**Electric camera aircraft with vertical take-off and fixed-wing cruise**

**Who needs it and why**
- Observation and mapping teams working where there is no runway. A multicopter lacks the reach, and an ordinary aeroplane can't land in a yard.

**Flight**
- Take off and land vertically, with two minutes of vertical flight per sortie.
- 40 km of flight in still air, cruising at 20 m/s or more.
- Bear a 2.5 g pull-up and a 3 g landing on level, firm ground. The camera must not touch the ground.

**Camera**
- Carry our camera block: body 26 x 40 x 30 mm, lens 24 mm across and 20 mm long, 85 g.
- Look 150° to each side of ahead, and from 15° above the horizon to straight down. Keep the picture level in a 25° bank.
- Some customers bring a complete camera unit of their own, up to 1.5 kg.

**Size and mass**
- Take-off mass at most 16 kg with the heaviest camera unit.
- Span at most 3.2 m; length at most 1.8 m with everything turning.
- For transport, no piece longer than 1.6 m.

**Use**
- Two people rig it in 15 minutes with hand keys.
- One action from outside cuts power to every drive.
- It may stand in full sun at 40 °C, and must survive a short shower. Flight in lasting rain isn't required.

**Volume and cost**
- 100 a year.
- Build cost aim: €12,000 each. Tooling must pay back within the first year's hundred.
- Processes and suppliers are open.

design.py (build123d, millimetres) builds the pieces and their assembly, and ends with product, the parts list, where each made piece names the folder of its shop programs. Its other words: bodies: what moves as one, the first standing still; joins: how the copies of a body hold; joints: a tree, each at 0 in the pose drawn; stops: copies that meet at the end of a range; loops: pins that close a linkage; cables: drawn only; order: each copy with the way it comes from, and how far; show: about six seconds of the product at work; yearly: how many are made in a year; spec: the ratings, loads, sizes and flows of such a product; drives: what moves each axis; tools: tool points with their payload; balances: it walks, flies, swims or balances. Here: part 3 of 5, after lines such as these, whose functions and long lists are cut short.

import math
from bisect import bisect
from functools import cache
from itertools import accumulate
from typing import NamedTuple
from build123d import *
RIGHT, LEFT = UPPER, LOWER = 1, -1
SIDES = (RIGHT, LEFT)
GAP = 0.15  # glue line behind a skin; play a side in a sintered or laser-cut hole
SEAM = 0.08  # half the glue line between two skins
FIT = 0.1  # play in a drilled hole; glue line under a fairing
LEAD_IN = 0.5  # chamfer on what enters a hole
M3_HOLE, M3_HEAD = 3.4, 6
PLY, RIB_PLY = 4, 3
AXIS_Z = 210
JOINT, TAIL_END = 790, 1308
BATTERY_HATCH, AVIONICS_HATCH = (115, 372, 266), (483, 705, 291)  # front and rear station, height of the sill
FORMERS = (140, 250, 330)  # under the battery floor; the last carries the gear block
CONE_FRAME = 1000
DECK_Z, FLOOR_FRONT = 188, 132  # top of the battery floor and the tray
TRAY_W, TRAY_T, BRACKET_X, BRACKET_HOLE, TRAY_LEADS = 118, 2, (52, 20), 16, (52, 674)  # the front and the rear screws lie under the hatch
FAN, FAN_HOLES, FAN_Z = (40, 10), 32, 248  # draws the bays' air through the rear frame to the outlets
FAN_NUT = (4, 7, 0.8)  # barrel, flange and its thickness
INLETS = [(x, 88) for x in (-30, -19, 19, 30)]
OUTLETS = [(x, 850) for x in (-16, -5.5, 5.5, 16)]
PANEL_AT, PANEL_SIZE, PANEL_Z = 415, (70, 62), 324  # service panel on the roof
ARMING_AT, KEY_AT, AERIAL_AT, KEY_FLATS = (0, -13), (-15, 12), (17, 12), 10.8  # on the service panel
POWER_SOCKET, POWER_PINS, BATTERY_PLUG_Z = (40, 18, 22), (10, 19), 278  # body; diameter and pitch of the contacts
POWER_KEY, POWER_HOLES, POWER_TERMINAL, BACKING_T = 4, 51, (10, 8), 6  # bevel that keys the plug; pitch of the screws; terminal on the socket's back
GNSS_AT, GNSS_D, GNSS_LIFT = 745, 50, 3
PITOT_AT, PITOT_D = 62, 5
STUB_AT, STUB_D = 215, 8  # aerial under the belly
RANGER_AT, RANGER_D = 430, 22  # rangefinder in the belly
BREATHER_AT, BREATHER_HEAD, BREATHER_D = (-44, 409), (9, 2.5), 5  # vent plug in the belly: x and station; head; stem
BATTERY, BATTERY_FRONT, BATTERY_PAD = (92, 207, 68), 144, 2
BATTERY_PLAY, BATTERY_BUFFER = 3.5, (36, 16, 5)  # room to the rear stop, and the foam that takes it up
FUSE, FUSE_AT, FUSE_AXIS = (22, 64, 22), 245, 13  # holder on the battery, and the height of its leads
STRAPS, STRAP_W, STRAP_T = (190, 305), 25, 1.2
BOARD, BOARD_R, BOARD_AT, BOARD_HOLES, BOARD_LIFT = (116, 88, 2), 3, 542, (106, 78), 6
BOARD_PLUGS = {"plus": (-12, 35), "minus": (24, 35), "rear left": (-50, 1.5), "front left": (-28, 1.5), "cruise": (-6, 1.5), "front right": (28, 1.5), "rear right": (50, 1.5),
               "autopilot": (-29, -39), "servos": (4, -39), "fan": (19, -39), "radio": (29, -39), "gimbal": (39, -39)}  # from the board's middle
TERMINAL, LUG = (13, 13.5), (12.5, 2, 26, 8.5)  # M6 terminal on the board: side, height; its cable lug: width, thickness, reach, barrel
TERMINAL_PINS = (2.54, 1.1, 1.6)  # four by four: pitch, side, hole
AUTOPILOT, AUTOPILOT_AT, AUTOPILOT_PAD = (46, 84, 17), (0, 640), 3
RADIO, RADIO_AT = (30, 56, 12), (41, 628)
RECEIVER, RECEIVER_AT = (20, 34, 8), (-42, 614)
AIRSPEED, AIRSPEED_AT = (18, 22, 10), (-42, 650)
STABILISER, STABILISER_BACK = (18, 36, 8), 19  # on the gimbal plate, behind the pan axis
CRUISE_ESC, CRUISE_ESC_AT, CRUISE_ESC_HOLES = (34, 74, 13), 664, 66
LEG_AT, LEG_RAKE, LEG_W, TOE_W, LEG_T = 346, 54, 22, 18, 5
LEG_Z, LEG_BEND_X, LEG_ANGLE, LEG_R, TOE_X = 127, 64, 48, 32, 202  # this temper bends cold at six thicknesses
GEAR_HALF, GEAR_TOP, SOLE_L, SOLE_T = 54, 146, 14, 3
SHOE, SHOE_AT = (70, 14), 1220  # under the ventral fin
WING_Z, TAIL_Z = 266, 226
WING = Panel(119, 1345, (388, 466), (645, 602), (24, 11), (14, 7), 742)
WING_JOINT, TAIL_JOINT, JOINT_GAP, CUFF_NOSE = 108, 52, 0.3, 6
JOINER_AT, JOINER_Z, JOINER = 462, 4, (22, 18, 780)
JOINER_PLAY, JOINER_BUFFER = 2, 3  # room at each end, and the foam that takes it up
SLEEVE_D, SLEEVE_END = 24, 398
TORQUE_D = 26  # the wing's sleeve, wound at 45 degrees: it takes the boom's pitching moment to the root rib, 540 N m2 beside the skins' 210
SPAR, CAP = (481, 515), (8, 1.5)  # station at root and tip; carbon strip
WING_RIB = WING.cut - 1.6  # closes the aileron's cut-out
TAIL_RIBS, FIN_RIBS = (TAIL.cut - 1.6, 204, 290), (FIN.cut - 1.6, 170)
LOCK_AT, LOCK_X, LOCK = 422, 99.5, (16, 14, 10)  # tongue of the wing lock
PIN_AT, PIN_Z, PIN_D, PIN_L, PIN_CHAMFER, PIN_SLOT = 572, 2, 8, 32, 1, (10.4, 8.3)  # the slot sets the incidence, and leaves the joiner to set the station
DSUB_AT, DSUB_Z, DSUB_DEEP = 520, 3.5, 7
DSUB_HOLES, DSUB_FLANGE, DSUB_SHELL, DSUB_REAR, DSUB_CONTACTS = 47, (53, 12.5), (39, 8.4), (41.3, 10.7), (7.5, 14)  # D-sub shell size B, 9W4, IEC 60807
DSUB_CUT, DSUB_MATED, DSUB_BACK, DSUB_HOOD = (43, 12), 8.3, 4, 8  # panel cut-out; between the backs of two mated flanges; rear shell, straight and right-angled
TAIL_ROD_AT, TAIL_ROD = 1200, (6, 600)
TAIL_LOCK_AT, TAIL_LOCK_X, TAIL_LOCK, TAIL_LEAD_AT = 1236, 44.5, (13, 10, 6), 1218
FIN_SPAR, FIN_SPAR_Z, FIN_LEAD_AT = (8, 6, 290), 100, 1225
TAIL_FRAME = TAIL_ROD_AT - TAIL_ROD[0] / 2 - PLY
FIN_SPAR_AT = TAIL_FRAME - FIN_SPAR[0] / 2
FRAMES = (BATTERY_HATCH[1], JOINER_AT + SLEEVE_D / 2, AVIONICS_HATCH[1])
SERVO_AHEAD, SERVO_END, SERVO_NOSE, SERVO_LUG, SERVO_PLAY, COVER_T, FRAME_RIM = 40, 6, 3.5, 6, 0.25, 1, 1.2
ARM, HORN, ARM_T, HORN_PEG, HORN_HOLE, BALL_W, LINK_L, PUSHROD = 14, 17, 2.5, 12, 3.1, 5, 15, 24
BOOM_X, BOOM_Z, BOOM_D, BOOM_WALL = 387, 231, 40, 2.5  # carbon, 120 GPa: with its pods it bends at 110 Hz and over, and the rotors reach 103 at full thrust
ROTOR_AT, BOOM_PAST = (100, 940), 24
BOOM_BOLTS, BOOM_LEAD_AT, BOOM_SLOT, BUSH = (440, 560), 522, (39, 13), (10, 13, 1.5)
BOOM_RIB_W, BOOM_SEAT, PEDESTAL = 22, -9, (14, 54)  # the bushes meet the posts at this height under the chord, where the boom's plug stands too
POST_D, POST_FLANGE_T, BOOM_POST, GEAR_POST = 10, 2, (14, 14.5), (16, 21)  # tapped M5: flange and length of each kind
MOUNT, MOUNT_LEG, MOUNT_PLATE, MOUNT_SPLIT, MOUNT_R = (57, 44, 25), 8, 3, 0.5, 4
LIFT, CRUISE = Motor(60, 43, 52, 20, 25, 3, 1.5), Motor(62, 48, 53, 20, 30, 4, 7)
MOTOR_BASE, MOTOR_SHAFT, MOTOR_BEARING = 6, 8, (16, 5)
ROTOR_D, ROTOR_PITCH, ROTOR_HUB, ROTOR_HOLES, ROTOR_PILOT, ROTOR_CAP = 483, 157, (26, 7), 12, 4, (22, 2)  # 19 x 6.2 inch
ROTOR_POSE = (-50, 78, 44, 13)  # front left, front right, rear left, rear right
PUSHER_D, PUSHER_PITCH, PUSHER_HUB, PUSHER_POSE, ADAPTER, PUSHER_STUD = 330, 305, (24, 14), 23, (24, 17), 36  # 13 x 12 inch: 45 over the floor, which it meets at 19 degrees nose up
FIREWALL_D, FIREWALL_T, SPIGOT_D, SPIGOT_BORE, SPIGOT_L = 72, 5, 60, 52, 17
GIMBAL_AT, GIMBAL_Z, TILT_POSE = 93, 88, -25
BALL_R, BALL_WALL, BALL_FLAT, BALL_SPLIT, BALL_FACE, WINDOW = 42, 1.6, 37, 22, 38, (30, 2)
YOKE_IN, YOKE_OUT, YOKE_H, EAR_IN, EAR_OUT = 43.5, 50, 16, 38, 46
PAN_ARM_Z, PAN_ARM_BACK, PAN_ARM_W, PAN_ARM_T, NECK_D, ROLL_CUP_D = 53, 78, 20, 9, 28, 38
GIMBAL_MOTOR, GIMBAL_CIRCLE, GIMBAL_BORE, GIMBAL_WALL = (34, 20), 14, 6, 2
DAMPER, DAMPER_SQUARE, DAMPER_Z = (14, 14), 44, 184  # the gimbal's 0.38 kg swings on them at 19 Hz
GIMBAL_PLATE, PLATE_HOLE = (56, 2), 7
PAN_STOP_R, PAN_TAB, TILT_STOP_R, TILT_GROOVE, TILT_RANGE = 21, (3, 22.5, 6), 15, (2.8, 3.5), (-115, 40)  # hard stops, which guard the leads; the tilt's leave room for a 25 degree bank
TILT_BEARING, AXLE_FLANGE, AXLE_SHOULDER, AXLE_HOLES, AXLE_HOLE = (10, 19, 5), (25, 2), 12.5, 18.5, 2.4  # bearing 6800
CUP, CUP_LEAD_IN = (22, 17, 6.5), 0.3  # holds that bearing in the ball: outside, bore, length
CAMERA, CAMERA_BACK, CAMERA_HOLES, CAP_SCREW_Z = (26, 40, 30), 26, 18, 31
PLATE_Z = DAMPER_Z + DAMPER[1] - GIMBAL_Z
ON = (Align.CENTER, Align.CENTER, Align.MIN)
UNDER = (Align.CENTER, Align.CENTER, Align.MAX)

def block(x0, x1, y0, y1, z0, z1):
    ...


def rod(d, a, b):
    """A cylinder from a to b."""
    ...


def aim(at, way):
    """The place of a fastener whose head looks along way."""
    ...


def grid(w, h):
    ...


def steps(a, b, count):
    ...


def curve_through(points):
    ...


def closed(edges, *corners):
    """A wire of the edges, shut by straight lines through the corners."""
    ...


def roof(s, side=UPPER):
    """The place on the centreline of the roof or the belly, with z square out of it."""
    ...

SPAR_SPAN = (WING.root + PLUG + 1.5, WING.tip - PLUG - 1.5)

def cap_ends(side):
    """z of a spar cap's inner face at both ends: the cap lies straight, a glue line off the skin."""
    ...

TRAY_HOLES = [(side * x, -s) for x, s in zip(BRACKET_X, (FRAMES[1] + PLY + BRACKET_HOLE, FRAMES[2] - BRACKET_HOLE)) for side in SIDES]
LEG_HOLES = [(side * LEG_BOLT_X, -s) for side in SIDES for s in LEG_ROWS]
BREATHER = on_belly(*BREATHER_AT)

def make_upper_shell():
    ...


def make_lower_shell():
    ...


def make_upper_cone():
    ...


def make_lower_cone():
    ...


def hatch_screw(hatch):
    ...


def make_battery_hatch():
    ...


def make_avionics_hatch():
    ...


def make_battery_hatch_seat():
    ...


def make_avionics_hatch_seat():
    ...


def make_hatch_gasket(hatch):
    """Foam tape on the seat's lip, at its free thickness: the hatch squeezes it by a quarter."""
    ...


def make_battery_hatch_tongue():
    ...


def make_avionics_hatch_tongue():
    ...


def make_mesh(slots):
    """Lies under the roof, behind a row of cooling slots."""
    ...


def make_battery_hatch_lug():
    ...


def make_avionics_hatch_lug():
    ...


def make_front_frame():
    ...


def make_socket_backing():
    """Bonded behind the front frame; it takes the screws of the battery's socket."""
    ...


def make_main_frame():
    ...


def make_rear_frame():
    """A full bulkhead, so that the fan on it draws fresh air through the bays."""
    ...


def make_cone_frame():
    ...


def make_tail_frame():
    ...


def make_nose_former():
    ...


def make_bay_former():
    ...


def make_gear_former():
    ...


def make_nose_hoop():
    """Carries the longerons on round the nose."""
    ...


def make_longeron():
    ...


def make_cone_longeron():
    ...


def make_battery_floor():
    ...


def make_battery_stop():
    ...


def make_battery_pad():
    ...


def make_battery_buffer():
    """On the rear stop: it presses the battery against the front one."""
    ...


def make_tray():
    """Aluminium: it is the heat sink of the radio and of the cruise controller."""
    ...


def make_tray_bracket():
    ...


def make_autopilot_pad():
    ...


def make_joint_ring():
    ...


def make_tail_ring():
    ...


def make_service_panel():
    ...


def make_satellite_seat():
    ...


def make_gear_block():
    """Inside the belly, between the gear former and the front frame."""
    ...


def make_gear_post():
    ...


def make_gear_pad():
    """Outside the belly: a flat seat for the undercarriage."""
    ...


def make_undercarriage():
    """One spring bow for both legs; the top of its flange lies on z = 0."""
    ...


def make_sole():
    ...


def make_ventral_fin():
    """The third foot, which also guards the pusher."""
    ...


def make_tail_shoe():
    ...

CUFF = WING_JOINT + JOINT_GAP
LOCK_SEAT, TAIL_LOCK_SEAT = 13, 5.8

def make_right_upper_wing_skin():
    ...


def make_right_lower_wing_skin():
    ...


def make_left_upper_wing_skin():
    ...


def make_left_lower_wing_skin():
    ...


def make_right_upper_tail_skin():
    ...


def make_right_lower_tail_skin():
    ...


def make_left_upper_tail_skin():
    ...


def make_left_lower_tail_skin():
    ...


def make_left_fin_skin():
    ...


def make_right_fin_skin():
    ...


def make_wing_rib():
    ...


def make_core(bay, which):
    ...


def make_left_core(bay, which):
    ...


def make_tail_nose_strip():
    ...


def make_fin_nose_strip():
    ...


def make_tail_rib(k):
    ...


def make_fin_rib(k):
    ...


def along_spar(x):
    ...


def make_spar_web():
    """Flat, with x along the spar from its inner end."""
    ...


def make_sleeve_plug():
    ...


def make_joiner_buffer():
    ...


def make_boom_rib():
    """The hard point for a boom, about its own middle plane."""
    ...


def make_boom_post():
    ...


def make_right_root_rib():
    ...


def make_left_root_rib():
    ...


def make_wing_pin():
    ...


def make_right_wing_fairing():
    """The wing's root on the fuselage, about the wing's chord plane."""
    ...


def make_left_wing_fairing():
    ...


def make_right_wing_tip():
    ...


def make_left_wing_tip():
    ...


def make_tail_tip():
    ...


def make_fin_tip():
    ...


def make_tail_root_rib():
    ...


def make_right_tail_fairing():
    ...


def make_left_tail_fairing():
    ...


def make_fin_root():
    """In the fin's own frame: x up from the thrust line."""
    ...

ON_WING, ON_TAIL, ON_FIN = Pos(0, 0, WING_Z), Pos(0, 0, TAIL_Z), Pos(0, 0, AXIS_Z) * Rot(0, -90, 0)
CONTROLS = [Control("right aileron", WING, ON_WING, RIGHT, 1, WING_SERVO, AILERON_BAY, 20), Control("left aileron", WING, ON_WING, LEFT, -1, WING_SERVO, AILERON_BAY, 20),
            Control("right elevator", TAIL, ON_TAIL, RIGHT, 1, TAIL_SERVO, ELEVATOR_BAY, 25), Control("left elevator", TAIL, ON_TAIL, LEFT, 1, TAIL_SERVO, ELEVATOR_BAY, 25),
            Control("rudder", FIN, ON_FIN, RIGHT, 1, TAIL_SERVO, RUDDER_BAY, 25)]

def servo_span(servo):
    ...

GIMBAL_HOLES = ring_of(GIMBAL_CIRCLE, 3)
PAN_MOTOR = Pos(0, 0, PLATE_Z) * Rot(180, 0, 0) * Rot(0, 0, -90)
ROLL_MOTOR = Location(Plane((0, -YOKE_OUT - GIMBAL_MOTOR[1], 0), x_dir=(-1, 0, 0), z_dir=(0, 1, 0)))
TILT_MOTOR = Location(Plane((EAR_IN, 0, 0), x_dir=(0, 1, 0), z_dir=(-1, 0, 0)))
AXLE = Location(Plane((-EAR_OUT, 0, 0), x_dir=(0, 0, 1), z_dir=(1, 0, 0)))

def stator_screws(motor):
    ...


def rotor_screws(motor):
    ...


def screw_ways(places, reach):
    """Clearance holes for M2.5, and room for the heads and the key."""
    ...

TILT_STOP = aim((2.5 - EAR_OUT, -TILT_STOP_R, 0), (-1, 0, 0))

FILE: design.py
def make_yoke():
    with BuildPart() as part:
        with BuildSketch():
            Circle(YOKE_OUT - 0.5)
            Circle(YOKE_IN, mode=Mode.SUBTRACT)
            with Locations((0, -10)):
                Rectangle(2 * EAR_OUT - 1, YOKE_OUT, align=(Align.CENTER, Align.MAX), mode=Mode.INTERSECT)
        extrude(amount=YOKE_H / 2, both=True)
        for side in SIDES:
            with BuildSketch(Plane.YZ.offset(side * EAR_IN)):
                Circle(GIMBAL_MOTOR[0] / 2)
            extrude(amount=side * (EAR_OUT - EAR_IN))
        add(rod(NECK_D, (0, -YOKE_IN, 0), (0, -YOKE_OUT, 0)))
        chamfer([e for e in part.edges().filter_by(GeomType.CIRCLE) if abs(abs(e.center().X) - EAR_OUT) < 0.01], 0.4)
        with BuildSketch():
            Circle(YOKE_IN + 3)
            Rectangle(EAR_IN + 3, YOKE_OUT, align=(Align.MIN, Align.MAX), mode=Mode.INTERSECT)
        extrude(amount=1.6, both=True, mode=Mode.SUBTRACT)  # groove for the leads
        add([rod(GIMBAL_BORE, (0, 0, 0), (0, -YOKE_OUT, 0)), rod(GIMBAL_BORE, (0, 0, 0), (EAR_IN + 4, 0, 0))], mode=Mode.SUBTRACT)
        add(screw_ways(rotor_screws(ROLL_MOTOR), 8) + screw_ways(stator_screws(TILT_MOTOR), 10), mode=Mode.SUBTRACT)
        with Locations(AXLE):
            Cylinder(AXLE_FLANGE[0] / 2 + 0.2, AXLE_FLANGE[1], align=ON, mode=Mode.SUBTRACT)
            Cylinder(AXLE_SHOULDER / 2 + GAP, 10, align=ON, mode=Mode.SUBTRACT)
            with GridLocations(AXLE_HOLES, 0, 2, 1):
                Cylinder(0.88, 10, align=ON, mode=Mode.SUBTRACT)
        with Locations(TILT_STOP):
            Cylinder(0.88, 8, align=UNDER, mode=Mode.SUBTRACT)
            Cylinder(2.3, 4, align=ON, mode=Mode.SUBTRACT)
    return part.part


AXLE_STEP, AXLE_JOURNAL = EAR_OUT - BALL_FLAT, TILT_BEARING[0] - 0.02  # f7: nothing backs the inner ring in the closed ball, so the axle slides into it


def make_tilt_axle():
    with BuildPart() as part:
        Cylinder(AXLE_JOURNAL / 2, AXLE_STEP + TILT_BEARING[2], align=ON)
        chamfer(part.edges().group_by(Axis.Z)[-1], LEAD_IN)
        Cylinder(AXLE_SHOULDER / 2, AXLE_STEP, align=ON)
        Cylinder(AXLE_FLANGE[0] / 2, AXLE_FLANGE[1], align=ON)
        with Locations((0, 0, AXLE_FLANGE[1])):
            with GridLocations(AXLE_HOLES, 0, 2, 1):
                Hole(AXLE_HOLE / 2, AXLE_FLANGE[1])
    return part.part


CUP_SEAT = TILT_BEARING[1] - 0.015  # N7


def make_bearing_cup():
    with BuildPart() as part:
        Cylinder(CUP[0] / 2, CUP[2], align=ON)
        chamfer(part.edges().group_by(Axis.Z)[0], CUP_LEAD_IN)
        with Locations((0, 0, CUP[2])):
            CounterBoreHole(CUP[1] / 2, CUP_SEAT / 2, TILT_BEARING[2])
        chamfer(part.edges().group_by(Axis.Z)[-1].sort_by(SortBy.RADIUS)[0], CUP_LEAD_IN)
    return part.part


def ball(less=0):
    return Solid.make_sphere(BALL_R - less, Plane.XZ) & block(less - BALL_FLAT, BALL_FLAT - less, -50, BALL_FACE - less, -50, 50)


CAMERA_SCREWS = [aim((0, -CAMERA_BACK - GIMBAL_WALL, k * CAMERA_HOLES / 2), (0, -1, 0)) for k in SIDES]
CAP_SCREWS = [aim((0, BALL_SPLIT + GIMBAL_WALL, k * CAP_SCREW_Z), (0, 1, 0)) for k in SIDES]


def make_camera_ball():
    seat = EAR_IN - GIMBAL_MOTOR[1]
    bosses = [rod(GIMBAL_MOTOR[0] + 4, (seat - GIMBAL_WALL, 0, 0), (BALL_R, 0, 0)), rod(CUP[0] + 4, (CUP[2] + 1.5 - BALL_FLAT, 0, 0), (-BALL_R, 0, 0)),
              rod(2 * TILT_STOP_R + TILT_GROOVE[0] + 4, (TILT_GROOVE[1] + 1.2 - BALL_FLAT, 0, 0), (-BALL_R, 0, 0)),
              *(rod(8, (0, -CAMERA_BACK, p.position.Z), (0, -BALL_R, p.position.Z)) for p in CAMERA_SCREWS),
              *(block(-3.5, 3.5, BALL_SPLIT - 9, BALL_SPLIT + 1, k * (CAP_SCREW_Z - 3), k * BALL_R) for k in SIDES)]
    with BuildPart() as part:
        add(ball())
        add(ball(BALL_WALL).cut(*bosses), mode=Mode.SUBTRACT)
        add(block(-50, 50, BALL_SPLIT, 50, -50, 50), mode=Mode.SUBTRACT)
        add([rod(GIMBAL_MOTOR[0] + 0.8, (seat, 0, 0), (BALL_R, 0, 0)), rod(GIMBAL_BORE, (0, 0, 0), (BALL_R, 0, 0)), rod(CUP[1], (0, 0, 0), (-BALL_R, 0, 0)),
             rod(CUP[0] + 2 * GAP, (CUP[2] - BALL_FLAT, 0, 0), (-BALL_R, 0, 0))], mode=Mode.SUBTRACT)
        play = math.degrees((TILT_GROOVE[0] - 2.2) / 2 / TILT_STOP_R)
        with BuildSketch(Plane.YZ.offset(-BALL_FLAT)):
            SlotArc(Edge.make_circle(TILT_STOP_R, start_angle=180 - TILT_RANGE[1] + play, end_angle=180 - TILT_RANGE[0] - play), TILT_GROOVE[0])  # the stop screw's tip runs in it
        extrude(amount=TILT_GROOVE[1], mode=Mode.SUBTRACT)
        add(screw_ways(rotor_screws(TILT_MOTOR), 1) + screw_ways(CAMERA_SCREWS, 20), mode=Mode.SUBTRACT)
        with Locations(*CAP_SCREWS):
            Hole(0.88, 9)
    return part.part


def make_camera_cap():
    bosses = [rod(WINDOW[0] + 4, (0, BALL_FACE - WINDOW[1] - 1.5, 0), (0, BALL_R, 0)), *(block(-3.5, 3.5, BALL_SPLIT - 1, BALL_R, k * (CAP_SCREW_Z - 3.5), k * BALL_R) for k in SIDES)]
    with BuildPart() as part:
        add(ball())
        add(ball(BALL_WALL).cut(*bosses), mode=Mode.SUBTRACT)
        add(block(-50, 50, -50, BALL_SPLIT, -50, 50), mode=Mode.SUBTRACT)
        with Locations(aim((0, BALL_FACE, 0), (0, 1, 0))):
            CounterBoreHole(WINDOW[0] / 2 - 2, WINDOW[0] / 2 + GAP, WINDOW[1], 6)
        with Locations(*CAP_SCREWS):
            Cylinder(1.2, 6, mode=Mode.SUBTRACT)
            Cylinder(2.3, 12, align=ON, mode=Mode.SUBTRACT)
    return part.part


def make_power_board():
    with BuildPart() as part:
        with BuildSketch():
            RectangleRounded(*BOARD[:2], BOARD_R)
            with GridLocations(*BOARD_HOLES, 2, 2):
                Circle(1.6, mode=Mode.SUBTRACT)
            with Locations(BOARD_PLUGS["plus"], BOARD_PLUGS["minus"]):
                with GridLocations(TERMINAL_PINS[0], TERMINAL_PINS[0], 4, 4):
                    Circle(TERMINAL_PINS[2] / 2, mode=Mode.SUBTRACT)
        extrude(amount=BOARD[2])
    return part.part


# ---------------------------------------------------------------- bought parts

def make_tube(d, bore, length):
    with BuildPart() as part:
        Cylinder(d / 2, length, align=ON)
        if bore:
            Cylinder(bore / 2, length, align=ON, mode=Mode.SUBTRACT)
    return part.part


def make_grommet(hole, panel):
    """Its flange stands on z = 0."""
    with BuildPart() as part:
        Cylinder(hole / 2 + 0.8, 1.2, align=ON)
        fillet(part.edges().group_by(Axis.Z)[-1], 0.5)
        Cylinder((hole - FIT) / 2, panel, align=UNDER)
        Hole(hole / 2 - 0.8)
    return part.part


def make_spar_cap():
    with BuildPart() as part:
        Box(round(along_spar(SPAR_SPAN[1])), *CAP)
    return part.part


HEADS = {"ISO4762": {2: (3.8, 2, 1.5), 2.5: (4.5, 2.5, 2), 3: (5.5, 3, 2.5), 4: (7, 4, 3)}, "ISO7380": {3: (5.7, 1.65, 2), 4: (7.6, 2.2, 2.5), 5: (9.5, 2.75, 3), 6: (10.5, 3.3, 4)},
         "TAPPING": {2.2: (4.2, 1.83, 1.3), 2.9: (5.5, 2.41, 1.8)}}  # diameter, height, size of the key


@cache
def make_screw(kind, d, length):
    wide, high, key = HEADS[kind][d]
    with BuildPart() as part:
        with BuildSketch(Plane.XZ):
            with BuildLine():
                point = (0.8 * d, 0.1 * d) if kind == "TAPPING" else (0.12 * d, 0.38 * d)
                Polyline((0, high), (0, -length), (point[1], -length), (d / 2, point[0] - length), (d / 2, 0), (wide / 2, 0))
                if kind == "ISO4762":
                    Polyline((wide / 2, 0), (wide / 2, 0.9 * high), (wide / 2 - 0.1 * high, high), (0, high))
                else:
                    crown = 0.3 * wide
                    rim = high * (0.5 if kind == "TAPPING" else 0.15)
                    Line((wide / 2, 0), (wide / 2, rim))
                    SagittaArc((wide / 2, rim), (crown, high), -0.08 * high)
                    Line((crown, high), (0, high))
            make_face()
        revolve(axis=Axis.Z)
        with BuildSketch(Plane.XY.offset(high)):
            if kind == "TAPPING":
                Rectangle(1.6 * key, 0.4 * key)
                Rectangle(0.4 * key, 1.6 * key)
            else:
                RegularPolygon(key / 2, 6, major_radius=False)
        extrude(amount=-0.6 * high, mode=Mode.SUBTRACT)
    return part.part


def make_nut(d, flats, high, collar=0):
    with BuildPart() as part:
        with BuildSketch():
            RegularPolygon(flats / 2, 6, major_radius=False)
        extrude(amount=high)
        if collar:
            Cylinder(0.46 * flats, high + collar, align=ON)
        Cylinder(d / 2, high + collar, align=ON, mode=Mode.SUBTRACT)
    return part.part


def make_insert(d, length):
    with BuildPart() as part:
        Cylinder(d / 2 + 0.5, length, align=UNDER)
        Cylinder(d / 2, length, align=UNDER, mode=Mode.SUBTRACT)
    return part.part


def make_threaded_rod(d, length):
    with BuildPart() as part:
        Cylinder(d / 2, length, align=UNDER)
    return part.part


def make_thumb_screw():
    with BuildPart() as part:
        Cylinder(8, 3.5, align=ON)
        chamfer(part.edges().group_by(Axis.Z)[-1], 0.5)
        with PolarLocations(8.1, 30):
            Box(0.7, 0.7, 8, rotation=(0, 0, 45), mode=Mode.SUBTRACT)  # knurl
        Cylinder(2, 10, align=UNDER)
    return part.part

def make_motor_base(m):
    top = m.height - 8
    with BuildPart() as part:
        with BuildSketch():
            Circle(m.can / 2 - 3)
            with PolarLocations(m.can / 2 - 5, 4):
                Circle(9, mode=Mode.SUBTRACT)  # open between the arms
        extrude(amount=MOTOR_BASE)
        Cylinder(10, top, align=ON)  # bearing tube
        Cylinder(MOTOR_SHAFT / 2 + 2, top, align=ON, mode=Mode.SUBTRACT)
        with Locations(*[(0, 0, z) for z in motor_bearings(m)]):
            Cylinder(MOTOR_BEARING[0] / 2, MOTOR_BEARING[1], align=ON, mode=Mode.SUBTRACT)
        Cylinder(MOTOR_BEARING[0] / 2, 2, align=ON, mode=Mode.SUBTRACT)
        with PolarLocations(m.circle / 2, 4, 45):
            Cylinder(m.thread / 2, MOTOR_BASE, align=ON, mode=Mode.SUBTRACT)
    return part.part


def motor_bearings(m):
    return 2, m.height - 8 - MOTOR_BEARING[1]


def make_motor_stator(m):
    low, top = MOTOR_BASE + 1.5, m.height - m.crown - 5
    with BuildPart() as part:
        with Locations((0, 0, (low + top) / 2)):
            Cylinder(m.stator / 2, m.stack)  # tips of the teeth
            Cylinder(m.stator / 2 - 1.5, top - low)  # coils
            Cylinder(10, top - low, mode=Mode.SUBTRACT)
            with PolarLocations(m.stator * 0.42, 12):
                Box(m.stator * 0.3, 1.6, m.height, mode=Mode.SUBTRACT)
    return part.part


def bell(m):
    """The magnet ring, the spoked end and the shaft of an outrunner."""
    bore, outer = m.stator / 2 + 0.3, m.can / 2
    with BuildPart() as part:
        with BuildSketch(Plane.XZ):
            Polygon((0, 1), (MOTOR_SHAFT / 2, 1), (MOTOR_SHAFT / 2, m.height - 7.5), (9, m.height - 7.5), (10, m.height - 3), (bore - m.crown, m.height - 3), (bore, m.height - m.crown - 3), (bore, MOTOR_BASE + 0.6),
                    (outer, MOTOR_BASE + 0.6), (outer, m.height - m.crown - 1), (outer - m.crown, m.height - 1), (12, m.height - 1), (12, m.height), (0, m.height), align=None)
        revolve(axis=Axis.Z)
        with Locations((0, 0, m.height - 2)):
            with PolarLocations((12 + bore - m.crown / 2) / 2, 6):
                Cylinder((bore - m.crown / 2 - 12) / 2 - 0.8, 10, mode=Mode.SUBTRACT)  # air windows
    return part.part


def make_lift_bell():
    blank = bell(LIFT)
    with BuildPart() as part:
        add(blank)
        with Locations((0, 0, LIFT.height)):
            Cylinder(ROTOR_PILOT / 2, 5, align=ON)
            with GridLocations(0, ROTOR_HOLES, 1, 2):
                Hole(1.5, 6.5)
    return part.part


def make_cruise_bell():
    blank = bell(CRUISE)
    with BuildPart() as part:
        add(blank)
        with Locations((0, 0, CRUISE.height)):
            Cylinder(ADAPTER[0] / 2 - 1, ADAPTER[1], align=ON)
            Cylinder(4, ADAPTER[1] + PUSHER_STUD, align=ON)  # M8
        chamfer(part.edges().group_by(Axis.Z)[-1], 1)
    return part.part


BLADE = ((0.03, 0.075, 0.3), (0.12, 0.09, 0.23), (0.24, 0.15, 0.13), (0.38, 0.175, 0.1), (0.52, 0.165, 0.085), (0.66, 0.14, 0.08), (0.8, 0.112, 0.08), (0.92, 0.078, 0.085), (1, 0.03, 0.14))  # radius and chord as shares of the tip's radius; thickness


def make_propeller(d, pitch, hub, bore, holes=0):
    """Two blades along x; turning anticlockwise about +z, it drives the air down."""
    wires = []
    for share, chord, thick in BLADE:
        r, c = share * d / 2, chord * d / 2
        a = math.atan(pitch / (2 * math.pi * r)) * min(1, (share / 0.25) ** 1.6)
        at = lambda u, h: Vector(r, c * ((0.45 - u) * math.cos(a) - h * math.sin(a)), hub[1] / 2 + c * ((0.45 - u) * math.sin(a) + h * math.cos(a)))
        shape = lambda side: [at(u, 0.14 * min(1, 3 * share) * u * (1 - u) + side * thick * (1.3 * math.sqrt(u) * (1 - u) + 0.08 * u)) for u in (t * t for t in steps(0, 1, 6))]
        wires.append(closed([curve_through(shape(UPPER)[::-1] + shape(LOWER)[1:])]))
    blade = Solid.make_loft(wires)
    with BuildPart() as part:
        Cylinder(hub[0] / 2, hub[1], align=ON)
        add([blade, blade.rotate(Axis.Z, 180)])
        Cylinder(bore / 2, 3 * hub[1], mode=Mode.SUBTRACT)
        if holes:
            with GridLocations(0, holes, 1, 2):
                Cylinder(1.55, 3 * hub[1], mode=Mode.SUBTRACT)
    return part.part


def make_anticlockwise_rotor():
    return make_propeller(ROTOR_D, ROTOR_PITCH, ROTOR_HUB, ROTOR_PILOT + 0.05, ROTOR_HOLES)


def make_clockwise_rotor():
    return mirror(make_anticlockwise_rotor(), Plane.XZ)


def make_pusher():
    return mirror(make_propeller(PUSHER_D, PUSHER_PITCH, PUSHER_HUB, 8.05), Plane.XZ)


def make_controller(size, holes):
    """A motor controller in a finned case, with a hole at each end."""
    with BuildPart() as part:
        with BuildSketch():
            RectangleRounded(*size[:2], 2)
        extrude(amount=size[2])
        with Locations((0, 0, size[2])):
            with GridLocations(3, 0, int(size[0] // 3) - 1, 1):
                Box(1.5, holes - 9, 4, mode=Mode.SUBTRACT)
            with GridLocations(0, holes, 1, 2):
                CounterBoreHole(1.6, 3.1, size[2] - 4)
    return part.part


def make_module(size, sockets):
    """A cased unit with a row of sockets along its top."""
    with BuildPart() as part:
        with BuildSketch():
            RectangleRounded(*size[:2], 3)
        extrude(amount=size[2])
        chamfer(part.edges().group_by(Axis.Z)[-1], 1)
        with Locations((0, 0, size[2])):
            with GridLocations(0, (size[1] - 4) / sockets, 1, sockets):
                Box(min(size[0] - 8, 14), 4.4, 8, mode=Mode.SUBTRACT)
    return part.part


def make_servo_case(servo):
    """Its output turns about x."""
    a, b = servo_span(servo)
    with BuildPart() as part:
        add(block(-SERVO_NOSE - servo.height, -SERVO_NOSE, a, b, -servo.thick / 2, servo.thick / 2))
        fillet(part.edges().filter_by(Axis.X), 1)
        add(block(-SERVO_NOSE - 13, -SERVO_NOSE - 7, a - SERVO_LUG, b + SERVO_LUG, -1, 1))  # lugs
        add(rod(5.06, (-SERVO_NOSE, 0, 0), (-SERVO_NOSE - 6, 0, 0)), mode=Mode.SUBTRACT)
    return part.part


def make_servo_output():
    """The 25-tooth spline with its arm, which hangs down."""
    with BuildPart() as part:
        with BuildSketch(Plane.YZ):
            Circle(3.5)
            Polygon((-3.5, 0), (-2.6, -ARM), (2.6, -ARM), (3.5, 0), align=None)
            with Locations((0, -ARM)):
                Circle(2.6)
                Circle(1, mode=Mode.SUBTRACT)  # M2
        extrude(amount=ARM_T / 2, both=True)
        add([rod(5, (0, 0, 0), (-SERVO_NOSE - 5.9, 0, 0)), rod(7, (0, 0, 0), (0.3 - SERVO_NOSE, 0, 0))])
    return part.part


def make_link_ball():
    with BuildPart() as part:
        Sphere(2.4, rotation=(0, 90, 0))
        Cylinder(1.6, BALL_W, rotation=(0, 90, 0))
        Cylinder(1.02, BALL_W, rotation=(0, 90, 0), mode=Mode.SUBTRACT)
    return part.part


def make_link_eye():
    with BuildPart() as part:
        Cylinder(3.75, 3, rotation=(0, 90, 0))
        add([rod(2.9, (0, 0, 0), (0, 6, 0)), rod(4.5, (0, 5, 0), (0, LINK_L, 0))])
        Sphere(2.43, rotation=(0, 90, 0), mode=Mode.SUBTRACT)
        add(rod(2.5, (0, 6.5, 0), (0, LINK_L, 0)), mode=Mode.SUBTRACT)  # M2.5
    return part.part


def make_gimbal_stator():
    with BuildPart() as part:
        Cylinder(GIMBAL_MOTOR[0] / 2, 8, align=ON)  # holds the encoder
        Cylinder(4.5, GIMBAL_MOTOR[1] - 1, align=ON)
        Cylinder(GIMBAL_BORE / 2, GIMBAL_MOTOR[1], align=ON, mode=Mode.SUBTRACT)
        with Locations(*GIMBAL_HOLES):
            Cylinder(1.25, 5, align=ON, mode=Mode.SUBTRACT)
    return part.part


def make_gimbal_rotor():
    with BuildPart() as part:
        with Locations((0, 0, GIMBAL_MOTOR[1])):
            Cylinder(GIMBAL_MOTOR[0] / 2, GIMBAL_MOTOR[1] - 8.3, align=UNDER)
            Hole(GIMBAL_BORE / 2)
            with Locations(*GIMBAL_HOLES):
                Hole(1.25, 5)
        Cylinder(4.53, GIMBAL_MOTOR[1] - 0.9, align=ON, mode=Mode.SUBTRACT)
    return part.part


def make_damper():
    """A hollow silicone barrel between two tapped ends."""
    with BuildPart() as part:
        with BuildSketch(Plane.XZ):
            with BuildLine():
                ThreePointArc((5, 0), (DAMPER[0] / 2, DAMPER[1] / 2), (5, DAMPER[1]))
                Polyline((5, DAMPER[1]), (1.5, DAMPER[1]), (1.5, DAMPER[1] - 4.5), (5.8, DAMPER[1] - 4.5), (5.8, 4.5), (1.5, 4.5), (1.5, 0), (5, 0))  # M3
            make_face()
        revolve(axis=Axis.Z)
    return part.part


def make_fan():
    """It blows toward z = 0, on which it stands."""
    with BuildPart() as part:
        with BuildSketch():
            RectangleRounded(FAN[0], FAN[0], 4)
            Circle(FAN[0] / 2 - 1, mode=Mode.SUBTRACT)
            with GridLocations(FAN_HOLES, FAN_HOLES, 2, 2):
                Circle(1.7, mode=Mode.SUBTRACT)
            Circle(FAN[0] / 4)
        extrude(amount=FAN[1])
        Box(FAN[0] - 1, 2, 1.5, align=ON)  # struts
        with Locations((0, 0, FAN[1] / 2 + 0.5)):
            with PolarLocations(FAN[0] / 3, 7):
                Box(FAN[0] / 4 - 1, 9, 0.8, rotation=(35, 0, 0))
    return part.part


def make_fan_nut():
    """Its flange stands on z = 0, and its barrel lies in the frame."""
    barrel, flange, thick = FAN_NUT
    with BuildPart() as part:
        Cylinder(flange / 2, thick, align=ON)
        Cylinder(barrel / 2, PLY - LEAD_IN, align=UNDER)
        Hole(1.5)
    return part.part


def make_terminal():
    """It stands on the board, on z = 0."""
    pitch, side, _ = TERMINAL_PINS
    with BuildPart() as part:
        Box(TERMINAL[0], *TERMINAL, align=ON)
        with GridLocations(pitch, pitch, 4, 4):
            Box(side, side, BOARD[2] + 1, align=UNDER)
        with Locations((0, 0, TERMINAL[1])):
            Hole(3, 11)  # M6
    return part.part


def make_cable_lug():
    """Its palm lies on z = 0, and its barrel points along +y."""
    wide, thick, reach, barrel = LUG
    with BuildPart() as part:
        with BuildSketch():
            Circle(wide / 2)
            Rectangle(wide, reach / 2, align=(Align.CENTER, Align.MIN))
            Circle(3.2, mode=Mode.SUBTRACT)
        extrude(amount=thick)
        add(rod(barrel, (0, reach / 2 - 2, barrel / 2), (0, reach, barrel / 2)))
    return part.part


def make_camera():
    front = CAMERA[1] - CAMERA_BACK
    with BuildPart() as part:
        with Locations((0, front - CAMERA[1] / 2, 0)):
            Box(*CAMERA)
        fillet(part.edges().filter_by(Axis.Y), 2)
        add(rod(24, (0, front, 0), (0, BALL_FACE - 4.5, 0)))  # lens
        add(rod(19, (0, BALL_FACE - 6, 0), (0, BALL_FACE, 0)), mode=Mode.SUBTRACT)
        with Locations(*CAMERA_SCREWS):
            Hole(1.25, 7)
    return part.part


def make_battery():
    with BuildPart() as part:
        Box(*BATTERY, align=ON)
        fillet(part.edges().filter_by(Axis.Y), 4)
    return part.part


def make_strap():
    """Round the battery and the floor; the floor's top lies on z = 0."""
    low, top = -PLY, BATTERY_PAD + BATTERY[2]
    with BuildPart() as part:
        with BuildSketch(Plane.XZ):
            with Locations((0, (low + top) / 2)):
                RectangleRounded(BATTERY[0] + 2 * STRAP_T, top - low + 2 * STRAP_T, 1 + STRAP_T)
                RectangleRounded(BATTERY[0], top - low, 1, mode=Mode.SUBTRACT)
        extrude(amount=STRAP_W / 2, both=True)
    return part.part


def make_dsub(male, back=DSUB_BACK):
    """Its flange's back lies on z = 0, and it mates along +z. The D keys it."""
    def dee(more):
        shape = Trapezoid(DSUB_SHELL[0] + more, DSUB_SHELL[1] + more, 80, rotation=180 * male, mode=Mode.PRIVATE).face()
        return shape.fillet_2d(2.5 + more / 2, shape.vertices())
    with BuildPart() as part:
        with BuildSketch():
            RectangleRounded(*DSUB_FLANGE, 1)
            with GridLocations(DSUB_HOLES, 0, 2, 1):
                Circle(1.55, mode=Mode.SUBTRACT)
        extrude(amount=1)
        with BuildSketch():
            RectangleRounded(*DSUB_REAR, 2)
        extrude(amount=-back)
        with BuildSketch(Plane.XY.offset(1)):
            add(dee(0.8 if male else -0.1))
            if male:
                add(dee(0), mode=Mode.SUBTRACT)
            with Locations(*[(k * x, 0) for x in DSUB_CONTACTS for k in SIDES]):
                Circle(1.8 if male else 1.83, mode=Mode.ADD if male else Mode.SUBTRACT)  # power contacts
        extrude(amount=5.8)
    return part.part


POWER_CONTACTS = [(k * POWER_PINS[1] / 2, 0, -12) for k in SIDES]
POWER_GRIP = 22  # how far the battery's plug stands out


def power_profile(play):
    """Two bevelled corners key the plug: it enters one way round only."""
    x, y = (POWER_SOCKET[0] - 4 - play) / 2, (POWER_SOCKET[1] - 4 - play) / 2
    return (x, -y), (x, y), (POWER_KEY - x, y), (-x, y - POWER_KEY), (-x, POWER_KEY - y), (POWER_KEY - x, -y)


def make_power_socket():
    """Its flange stands on z = 0."""
    wide, high, deep = POWER_SOCKET
    with BuildPart() as part:
        with BuildSketch():
            RectangleRounded(wide + 6, high + 6, 4)
            SlotOverall(POWER_HOLES + 8, 10)
            with GridLocations(POWER_HOLES, 0, 2, 1):
                Circle(M3_HOLE / 2, mode=Mode.SUBTRACT)
        extrude(amount=2)
        with BuildSketch():
            RectangleRounded(wide, high, 3)
        extrude(amount=-deep)
        with BuildSketch(Plane.XY.offset(2)):
            Polygon(*power_profile(0), align=None)
        extrude(amount=-14, mode=Mode.SUBTRACT)
        with Locations(*POWER_CONTACTS):
            Cylinder(POWER_PINS[0] / 2, 12, align=ON)  # split contacts, which grip the plug
        with Locations(*[(x, y, -deep) for x, y, _ in POWER_CONTACTS]):
            Box(POWER_TERMINAL[0], *POWER_TERMINAL, align=UNDER)  # screw terminals
    return part.part


def make_power_plug(loop):
    with BuildPart() as part:
        with BuildSketch(Plane.XY.offset(-12)):
            Polygon(*power_profile(0.05), align=None)
        extrude(amount=12 + (10 if loop else POWER_GRIP))
        if loop:
            with BuildSketch(Plane.XZ):
                with Locations((0, 10)):
                    Circle(POWER_PINS[1] / 2 + 4)
                    Circle(POWER_PINS[1] / 2 - 3, mode=Mode.SUBTRACT)
            extrude(amount=3.5, both=True)
        with Locations(*POWER_CONTACTS):
            Cylinder(POWER_PINS[0] / 2, 12.5, align=ON, mode=Mode.SUBTRACT)
    return part.part


def make_fuse_holder():
    with BuildPart() as part:
        Box(*FUSE, align=ON)
        fillet(part.edges().filter_by(Axis.Y).group_by(Axis.Z)[-1], 5)
    return part.part


def make_key_switch():
    with BuildPart() as part:
        Cylinder(6, 20, align=UNDER)  # M12 x 1
        Box(KEY_FLATS, 14, 20, align=UNDER, mode=Mode.INTERSECT)
        Cylinder(8, 3, align=ON)
        chamfer(part.edges().group_by(Axis.Z)[-1], 1)
        with Locations((0, 0, 3)):
            Box(6, 1.4, 6, mode=Mode.SUBTRACT)
    return part.part


def make_aerial():
    with BuildPart() as part:
        Cylinder(5, 22, align=ON)
        with Locations((0, 0, 22)):
            Cone(4, 2.5, 68, align=ON)
        fillet(part.edges().group_by(Axis.Z)[-1], 2)
        Cylinder(3, 10, align=UNDER)  # M6 x 0.75
    return part.part


def make_stub_aerial():
    with BuildPart() as part:
        Cone(7, 5, 20, align=ON)
        fillet(part.edges().group_by(Axis.Z)[-1], 4)
        Cylinder(STUB_D / 2, 8, align=UNDER)
    return part.part


def make_satellite_receiver():
    with BuildPart() as part:
        Cylinder(GNSS_D / 2, 13, align=ON)
        fillet(part.edges().group_by(Axis.Z)[-1], 6)
    return part.part


def make_rangefinder():
    with BuildPart() as part:
        Cylinder(RANGER_D / 2, 30, align=ON)
        with GridLocations(9, 0, 2, 1):
            Cylinder(3.5, 2, mode=Mode.SUBTRACT)  # lenses
    return part.part


def make_breather():
    with BuildPart() as part:
        Cylinder(BREATHER_HEAD[0] / 2, BREATHER_HEAD[1], align=ON)
        fillet(part.edges().group_by(Axis.Z)[-1], 1.5)
        Cylinder(BREATHER_D / 2, 5, align=UNDER)
        Cylinder(1, 20, mode=Mode.SUBTRACT)
    return part.part


def make_pitot():
    with BuildPart() as part:
        with BuildLine(Plane.YZ) as path:
            FilletPolyline((0, -10), (0, 30), (50, 30), radius=10)
        with BuildSketch(Plane.XY.offset(-10)):
            Circle(PITOT_D / 2)
            Circle(0.8, mode=Mode.SUBTRACT)
        sweep(path=path.line)
    return part.part


# ---------------------------------------------------------------- places

def across(s):
    """A flat frame whose front face stands at a station."""
    return Pos(0, -s, AXIS_Z) * Rot(90, 0, 0)


def edgewise(base, x):
    """A flat rib at x."""
    return base * Location(Plane((x, 0, 0), x_dir=(0, -1, 0), z_dir=(-1, 0, 0)))


def on_deck(at, lift=0):
    return Pos(at[0], -at[1], DECK_Z + lift)


def on_panel(at, lift=0):
    return Pos(at[0], at[1] - PANEL_AT, PANEL_Z + lift)


def spar_place(side, zs=(0, 0), middle=False):
    """x along a wing's spar, from its inner end or its middle."""
    a, b = (Vector(side * x, -WING.at(SPAR, x), WING_Z + z) for x, z in zip(SPAR_SPAN, zs))
    return Location(Plane((a + b) / 2 if middle else a, x_dir=b - a, z_dir=(b - a).cross(Vector(0, 0, 1))))


def root_face(side, x, s, z, way=1):
    """On a face of the wing joint, looking outboard (way 1) or inboard."""
    return Location(Plane((side * x, -s, WING_Z + z), x_dir=(0, 1, 0), z_dir=(side * way, 0, 0)))


FLIP = Rot(180, 0, 0)
HATCHES = (BATTERY_HATCH, AVIONICS_HATCH)
CORNERS = ("front left", "front right", "rear left", "rear right")
PODS = [Pos(side * BOOM_X, -s, BOOM_Z) * Rot(0, 0, turn) for s, turn in zip(ROTOR_AT, (0, 180)) for side in (LEFT, RIGHT)]
CAPS = [p * Rot(0, 180, 0) for p in PODS]
LIFT_MOTORS = [p * Pos(0, 0, MOUNT[2]) for p in PODS]
BELLS = [Pos(p.position) * Rot(0, 0, a) for p, a in zip(LIFT_MOTORS, ROTOR_POSE)]
ROTORS = [p * Pos(0, 0, LIFT.height) for p in BELLS]
FIREWALL = Location(Plane((0, -TAIL_END - FIREWALL_T, AXIS_Z), x_dir=(1, 0, 0), z_dir=(0, -1, 0)))
CRUISE_BELL = FIREWALL * Rot(0, 0, PUSHER_POSE)
PUSHER_BACK = CRUISE_BELL * Pos(0, 0, CRUISE.height + ADAPTER[1] + PUSHER_HUB[1])
GIMBAL = Pos(0, -GIMBAL_AT, GIMBAL_Z)
BALL = GIMBAL * Rot(TILT_POSE, 0, 0)
STATORS = [GIMBAL * m for m in (PAN_MOTOR, ROLL_MOTOR, TILT_MOTOR)]
GIMBAL_ROTORS = [*STATORS[:2], BALL * TILT_MOTOR]
TILT_RINGS = GIMBAL * AXLE * Pos(0, 0, AXLE_STEP)
BOARD_PLACE = on_deck((0, BOARD_AT), BOARD_LIFT)
ESC_PLACE = on_deck((0, CRUISE_ESC_AT), -TRAY_T) * Rot(0, 0, 90) * FLIP
BATTERY_TOP = DECK_Z + BATTERY_PAD + BATTERY[2]
BATTERY_SOCKET, FUSE_PLACE = Pos(0, -FRAMES[0], BATTERY_PLUG_Z) * Rot(-90, 0, 0), Pos(POWER_PINS[1] / 2, -FUSE_AT, BATTERY_TOP)
WING_PLUGS = [root_face(side, CUFF + 1, DSUB_AT, DSUB_Z, -1) for side in SIDES]
WING_SOCKETS = [root_face(side, WING_JOINT - DSUB_DEEP, DSUB_AT, DSUB_Z) for side in SIDES]
SLEEVE_PLUGS = [root_face(side, JOINER[2] / 2 + JOINER_PLAY, JOINER_AT, JOINER_Z) for side in SIDES]
WING_LOCKS = [Pos(side * LOCK_X, -LOCK_AT, WING_Z) for side in SIDES]
TAIL_LOCKS = [Pos(side * TAIL_LOCK_X, -TAIL_LOCK_AT, TAIL_Z) for side in SIDES]
BOLTS = [Pos(side * BOOM_X, -s, BOOM_Z - BOOM_D / 2) for side in SIDES for s in BOOM_BOLTS]
LEG_BOLTS = [Pos(x, y, LEG_Z) for x, y in LEG_HOLES]
BOOM_PLUGS = [Location(Plane((side * BOOM_X, -BOOM_LEAD_AT, WING_Z + BOOM_SEAT), x_dir=(0, 1, 0), z_dir=(0, 0, 1))) for side in SIDES]
BOOM_SOCKETS = [p * Pos(0, 0, DSUB_MATED) * FLIP for p in BOOM_PLUGS]
POWER_SCREWS = [p * Pos(k * POWER_HOLES / 2, 0, 0) for p in (BATTERY_SOCKET, on_panel(ARMING_AT)) for k in SIDES]
TERMINALS = [BOARD_PLACE * Pos(*BOARD_PLUGS[pole], BOARD[2]) for pole in ("plus", "minus")]
LUGS = [p * Pos(0, 0, TERMINAL[1]) for p in TERMINALS]
FAN_PLACE = Pos(0, -FRAMES[2], FAN_Z) * Rot(-90, 0, 0)
PLATE_TOP = GIMBAL * Pos(0, 0, PLATE_Z + GIMBAL_PLATE[1])
STABILISER_PLACE = PLATE_TOP * Pos(0, -STABILISER_BACK, 0) * Rot(0, 0, 90)
PITOT = Pos(roof(PITOT_AT).position)
RANGER = Pos(roof(RANGER_AT, LOWER).position)
AILERONS, TAIL_CONTROLS = CONTROLS[:2], CONTROLS[2:]
HANDED = lambda c: Rot(0, 90 - 90 * c.hand, 0)  # turns a servo or its cover over for the left wing
HEAD = Rot(0, 90, 0)  # a screw's head toward +x


def copies(piece, places):
    return [place * piece for place in places]


if __name__ == "__main__":
    assembly = Compound(children=[
        make_upper_shell(),  # Upper shell-1
        make_lower_shell(),  # Lower shell-1
        make_upper_cone(),  # Upper cone-1
        make_lower_cone(),  # Lower cone-1
        make_battery_hatch(),  # Battery hatch-1
        make_avionics_hatch(),  # Avionics hatch-1
        make_battery_hatch_tongue(),  # Battery hatch tongue-1
        make_avionics_hatch_tongue(),  # Avionics hatch tongue-1
        make_battery_hatch_lug(),  # Battery hatch lug-1
        make_avionics_hatch_lug(),  # Avionics hatch lug-1
        make_battery_hatch_seat(),  # Battery hatch seat-1
        make_avionics_hatch_seat(),  # Avionics hatch seat-1
        make_hatch_gasket(BATTERY_HATCH),  # Battery hatch gasket-1
        make_hatch_gasket(AVIONICS_HATCH),  # Avionics hatch gasket-1
        *copies(make_insert(4, 8), [hatch_screw(h) * Pos(0, 0, -2.5) for h in HATCHES]),  # Hatch insert
        *copies(make_thumb_screw(), [hatch_screw(h) for h in HATCHES]),  # Thumb screw
        across(FRAMES[0]) * make_front_frame(),  # Front frame-1
        across(FRAMES[1]) * make_main_frame(),  # Main frame-1
        across(FRAMES[2]) * make_rear_frame(),  # Rear frame-1
        across(CONE_FRAME) * make_cone_frame(),  # Cone frame-1
        across(TAIL_FRAME) * make_tail_frame(),  # Tail frame-1
        across(FORMERS[0]) * make_nose_former(),  # Nose former-1
        across(FORMERS[1]) * make_bay_former(),  # Bay former-1
        across(FORMERS[2]) * make_gear_former(),  # Gear former-1
        make_mesh(INLETS),  # Inlet mesh-1
        make_mesh(OUTLETS),  # Outlet mesh-1
        *copies(make_longeron(), [Pos(0, 0, AXIS_Z) * Rot(0, a, 0) for a in (0, 180)]),  # Longeron
        *copies(make_cone_longeron(), [Pos(0, 0, AXIS_Z) * Rot(0, a, 0) for a in (0, 180)]),  # Cone longeron
        Pos(0, 0, AXIS_Z) * make_nose_hoop(),  # Nose hoop-1
        make_joint_ring(),  # Joint ring-1
        make_tail_ring(),  # Tail ring-1
        on_deck((0, 0), -PLY) * make_battery_floor(),  # Battery floor-1
        *copies(make_battery_stop(), [on_deck((0, BATTERY_FRONT + k * (BATTERY[1] + BATTERY_PLAY))) * Rot(0, 0, 180 * k) for k in (0, 1)]),  # Battery stop
        on_deck((0, BATTERY_FRONT + BATTERY[1] + BATTERY_PLAY), BATTERY_PAD + 1 + BATTERY_BUFFER[1] / 2) * Rot(-90, 0, 0) * make_battery_buffer(),  # Battery buffer-1
        *copies(make_battery_pad(), [on_deck((side * 35, BATTERY_FRONT + BATTERY[1] / 2)) for side in SIDES]),  # Battery pad
        on_deck((0, BATTERY_FRONT + BATTERY[1] / 2), BATTERY_PAD) * make_battery(),  # Battery-1
        FUSE_PLACE * make_fuse_holder(),  # Main fuse-1
        BATTERY_SOCKET * make_power_socket(),  # Battery socket-1
        BATTERY_SOCKET * make_power_plug(False),  # Battery plug-1
        BATTERY_SOCKET * Pos(0, 0, -PLY) * make_socket_backing(),  # Socket backing-1
        *copies(make_insert(3, 6), [p * Pos(0, 0, -PLY * (k < 2)) for k, p in enumerate(POWER_SCREWS)]),  # Socket insert
        *copies(make_screw("ISO7380", 3, 12), [p * Pos(0, 0, 2) for p in POWER_SCREWS[:2]]),  # Battery socket screw
        *copies(make_screw("ISO7380", 3, 8), [p * Pos(0, 0, 2) for p in POWER_SCREWS[2:]]),  # Arming socket screw
        FAN_PLACE * make_fan(),  # Fan-1
        *copies(make_screw("ISO7380", 3, 16), [FAN_PLACE * Pos(x, y, FAN[1]) for x, y in grid(FAN_HOLES, FAN_HOLES)]),  # Fan screw
        *copies(make_fan_nut(), [FAN_PLACE * Pos(x, y, -PLY) * FLIP for x, y in grid(FAN_HOLES, FAN_HOLES)]),  # Fan nut
        *copies(make_strap(), [on_deck((0, s)) for s in STRAPS]),  # Strap
        on_deck((0, 0), -TRAY_T) * make_tray(),  # Tray-1
        *copies(make_tray_bracket(), [Pos(x, y, DECK_Z - TRAY_T) * Rot(0, 0, 180 * (k < 2)) * Pos(0, -BRACKET_HOLE, 0) for k, (x, y) in enumerate(TRAY_HOLES)]),  # Tray bracket
        *copies(make_insert(3, 6), [Pos(x, y, DECK_Z - TRAY_T) for x, y in TRAY_HOLES]),  # Tray insert
        *copies(make_screw("ISO7380", 3, 8), [Pos(x, y, DECK_Z) for x, y in TRAY_HOLES]),  # Tray screw
        BOARD_PLACE * make_power_board(),  # Power board-1
        *copies(make_terminal(), TERMINALS),  # Main terminal
        *copies(make_cable_lug(), LUGS),  # Cable lug
        *copies(make_screw("ISO7380", 6, 10), [p * Pos(0, 0, LUG[1]) for p in LUGS]),  # Terminal screw
        *copies(make_tube(6, 3.2, BOARD_LIFT), [BOARD_PLACE * Pos(x, y, -BOARD_LIFT) for x, y in grid(*BOARD_HOLES)]),  # Board spacer
        *copies(make_screw("ISO7380", 3, 16), [BOARD_PLACE * Pos(x, y, BOARD[2]) for x, y in grid(*BOARD_HOLES)]),  # Board screw
        *copies(make_nut(3, 5.5, 2.4, 1.6), [BOARD_PLACE * Pos(x, y, -BOARD_LIFT - TRAY_T) * FLIP for x, y in grid(*BOARD_HOLES)]),  # Board nut
        on_deck(AUTOPILOT_AT) * make_autopilot_pad(),  # Autopilot pad-1
        on_deck(AUTOPILOT_AT, AUTOPILOT_PAD) * make_module(AUTOPILOT, 8),  # Autopilot-1
        on_deck(RADIO_AT) * make_module(RADIO, 3),  # Data radio-1
        on_deck(RECEIVER_AT) * make_module(RECEIVER, 2),  # Receiver-1
        on_deck(AIRSPEED_AT) * make_module(AIRSPEED, 2),  # Airspeed sensor-1
        STABILISER_PLACE * make_module(STABILISER, 2),  # Gimbal controller-1
        ESC_PLACE * make_controller(CRUISE_ESC, CRUISE_ESC_HOLES),  # Cruise controller-1
        *copies(make_screw("ISO4762", 3, 12), [ESC_PLACE * Pos(0, k * CRUISE_ESC_HOLES / 2, 4) for k in SIDES]),  # Cruise controller screw
        *copies(make_nut(3, 5.5, 2.4, 1.6), [ESC_PLACE * Pos(0, k * CRUISE_ESC_HOLES / 2, -TRAY_T) * FLIP for k in SIDES]),  # Cruise controller nut
        make_service_panel(),  # Service panel-1
        on_panel(ARMING_AT) * make_power_socket(),  # Arming socket-1
        on_panel(ARMING_AT) * make_power_plug(True),  # Arming plug-1
        on_panel(KEY_AT) * make_key_switch(),  # Key switch-1
        on_panel(KEY_AT, -2.5) * FLIP * make_nut(12, 15, 2.5),  # Key switch nut-1
        on_panel(AERIAL_AT) * make_aerial(),  # Aerial-1
        on_panel(AERIAL_AT, -2.5) * FLIP * make_nut(6, 8, 2),  # Aerial nut-1
        make_satellite_seat(),  # Satellite seat-1
        roof(GNSS_AT) * Pos(0, 0, GNSS_LIFT) * make_satellite_receiver(),  # Satellite receiver-1
        PITOT * make_pitot(),  # Pitot probe-1
        roof(STUB_AT, LOWER) * Pos(0, 0, SEAM) * make_stub_aerial(),  # Belly aerial-1
        RANGER * make_rangefinder(),  # Rangefinder-1
        BREATHER * Pos(0, 0, SEAM) * make_breather(),  # Breather-1
        make_gear_block(),  # Gear block-1
        make_gear_pad(),  # Gear pad-1
        *copies(make_gear_post(), [p * Pos(0, 0, GEAR_POST[1]) * FLIP for p in LEG_BOLTS]),  # Gear post
        Pos(0, -LEG_AT, LEG_Z) * make_undercarriage(),  # Undercarriage-1
        *copies(make_screw("ISO7380", 5, 20), [p * Pos(0, 0, -LEG_T) * FLIP for p in LEG_BOLTS]),  # Leg screw
        *copies(make_sole(), [Pos(side * (TOE_X - SOLE_L / 2 - 1), LEG_RAKE - LEG_AT, 0) for side in SIDES]),  # Sole
        make_ventral_fin(),  # Ventral fin-1
        Pos(0, -SHOE_AT, 0) * make_tail_shoe(),  # Tail shoe-1
        ON_WING * make_right_wing_fairing(),  # Right wing fairing-1
        ON_WING * make_left_wing_fairing(),  # Left wing fairing-1
        root_face(LEFT, WING_JOINT - 0.5, JOINER_AT, JOINER_Z, -1) * make_tube(SLEEVE_D, JOINER[0] + FIT, 2 * WING_JOINT - 1),  # Centre sleeve-1
        root_face(LEFT, JOINER[2] / 2, JOINER_AT, JOINER_Z, -1) * make_tube(*JOINER),  # Joiner-1
        *copies(make_dsub(False), WING_SOCKETS),  # Wing socket
        *copies(make_dsub(True), WING_PLUGS),  # Wing plug
        *copies(make_dsub(False, DSUB_HOOD), BOOM_SOCKETS),  # Boom socket
        *copies(make_dsub(True), BOOM_PLUGS),  # Boom plug
        *copies(make_screw("TAPPING", 2.2, 6.5), [p * Pos(k * DSUB_HOLES / 2, 0, 1) for p in (*WING_SOCKETS, *WING_PLUGS, *BOOM_SOCKETS, *BOOM_PLUGS) for k in SIDES]),  # Connector screw
        ON_WING * make_right_upper_wing_skin(),  # Right upper wing skin-1
        ON_WING * make_right_lower_wing_skin(),  # Right lower wing skin-1
        ON_WING * make_left_upper_wing_skin(),  # Left upper wing skin-1
        ON_WING * make_left_lower_wing_skin(),  # Left lower wing skin-1
        *copies(make_spar_web(), [spar_place(side) for side in SIDES]),  # Spar web
        *copies(make_spar_cap(), [spar_place(side, [z + k * CAP[1] / 2 for z in cap_ends(k)], True) * Rot(90, 0, 0) for side in SIDES for k in (LOWER, UPPER)]),  # Spar cap
        *copies(make_wing_rib(), [edgewise(ON_WING, side * WING_RIB) for side in SIDES]),  # Wing rib
        ON_WING * make_core("inner", "nose"),  # Right inner nose core-1
        ON_WING * make_core("inner", "rear"),  # Right inner rear core-1
        ON_WING * make_core("middle", "nose"),  # Right middle nose core-1
        ON_WING * make_core("middle", "rear"),  # Right middle rear core-1

        ON_WING * make_core("outer", "nose"),  # Right outer nose core-1
        ON_WING * make_core("outer", "rear"),  # Right outer rear core-1
        ON_WING * make_core("tip", "nose"),  # Right tip nose core-1
        ON_WING * make_core("tip", "rear"),  # Right tip rear core-1
        ON_WING * make_left_core("inner", "nose"),  # Left inner nose core-1
        ON_WING * make_left_core("inner", "rear"),  # Left inner rear core-1
        ON_WING * make_left_core("middle", "nose"),  # Left middle nose core-1
        ON_WING * make_left_core("middle", "rear"),  # Left middle rear core-1
        ON_WING * make_left_core("outer", "nose"),  # Left outer nose core-1
        ON_WING * make_left_core("outer", "rear"),  # Left outer rear core-1
        ON_WING * make_left_core("tip", "nose"),  # Left tip nose core-1
        ON_WING * make_left_core("tip", "rear"),  # Left tip rear core-1
        *copies(make_boom_rib(), [ON_WING * Pos(side * BOOM_X, 0, 0) for side in SIDES]),  # Boom rib
        *copies(make_boom_post(), [Pos(p.position.X, p.position.Y, WING_Z + BOOM_SEAT + BOOM_POST[1]) * FLIP for p in BOLTS]),  # Boom post
        *copies(make_tube(TORQUE_D, JOINER[0] + FIT, SLEEVE_END - WING_JOINT - 1), [root_face(side, WING_JOINT + 1, JOINER_AT, JOINER_Z) for side in SIDES]),  # Wing sleeve
        *copies(make_sleeve_plug(), SLEEVE_PLUGS),  # Sleeve plug
        *copies(make_joiner_buffer(), SLEEVE_PLUGS),  # Joiner buffer
        ON_WING * make_right_root_rib(),  # Right root rib-1
        ON_WING * make_left_root_rib(),  # Left root rib-1
        *copies(make_wing_pin(), [root_face(side, CUFF, PIN_AT, PIN_Z) for side in SIDES]),  # Wing pin
        *copies(make_insert(4, 8), [p * Pos(0, 0, JOINER_Z + LOCK[2] / 2) for p in WING_LOCKS]),  # Wing lock insert
        *copies(make_screw("ISO7380", 4, 12), [p * Pos(0, 0, LOCK_SEAT) for p in WING_LOCKS]),  # Wing lock screw
        ON_WING * make_right_wing_tip(),  # Right wing tip-1
        ON_WING * make_left_wing_tip(),  # Left wing tip-1
        ON_TAIL * make_right_tail_fairing(),  # Right tail fairing-1
        ON_TAIL * make_left_tail_fairing(),  # Left tail fairing-1
        aim((-TAIL_ROD[1] / 2, -TAIL_ROD_AT, TAIL_Z), (1, 0, 0)) * make_tube(TAIL_ROD[0], 0, TAIL_ROD[1]),  # Tail rod-1
        ON_TAIL * make_right_upper_tail_skin(),  # Right upper tail skin-1
        ON_TAIL * make_right_lower_tail_skin(),  # Right lower tail skin-1
        ON_TAIL * make_left_upper_tail_skin(),  # Left upper tail skin-1
        ON_TAIL * make_left_lower_tail_skin(),  # Left lower tail skin-1
        *copies(make_tail_rib(0), [edgewise(ON_TAIL, side * TAIL_RIBS[0]) for side in SIDES]),  # Tail rib A
        *copies(make_tail_rib(1), [edgewise(ON_TAIL, side * TAIL_RIBS[1]) for side in SIDES]),  # Tail rib B
        *copies(make_tail_rib(2), [edgewise(ON_TAIL, side * TAIL_RIBS[2]) for side in SIDES]),  # Tail rib C
        *copies(make_tail_root_rib(), [ON_TAIL * Rot(0, a, 0) for a in (0, 180)]),  # Tail root rib
        *copies(make_tail_tip(), [ON_TAIL * Rot(0, a, 0) for a in (0, 180)]),  # Tail tip
        *copies(make_tail_nose_strip(), [ON_TAIL * Rot(0, a, 0) for a in (0, 180)]),  # Tail nose strip
        *copies(make_insert(3, 6), [p * Pos(0, 0, TAIL_LOCK[2] / 2) for p in TAIL_LOCKS]),  # Tail lock insert
        *copies(make_screw("ISO7380", 3, 8), [p * Pos(0, 0, TAIL_LOCK_SEAT) for p in TAIL_LOCKS]),  # Tail lock screw
        ON_FIN * make_fin_root(),  # Fin root-1
        Pos(0, -FIN_SPAR_AT, FIN_SPAR_Z) * make_tube(*FIN_SPAR),  # Fin spar-1
        ON_FIN * make_left_fin_skin(),  # Left fin skin-1
        ON_FIN * make_right_fin_skin(),  # Right fin skin-1
        edgewise(ON_FIN, FIN_RIBS[0]) * make_fin_rib(0),  # Fin rib A-1
        edgewise(ON_FIN, FIN_RIBS[1]) * make_fin_rib(1),  # Fin rib B-1
        ON_FIN * make_fin_tip(),  # Fin tip-1
        ON_FIN * make_fin_nose_strip(),  # Fin nose strip-1
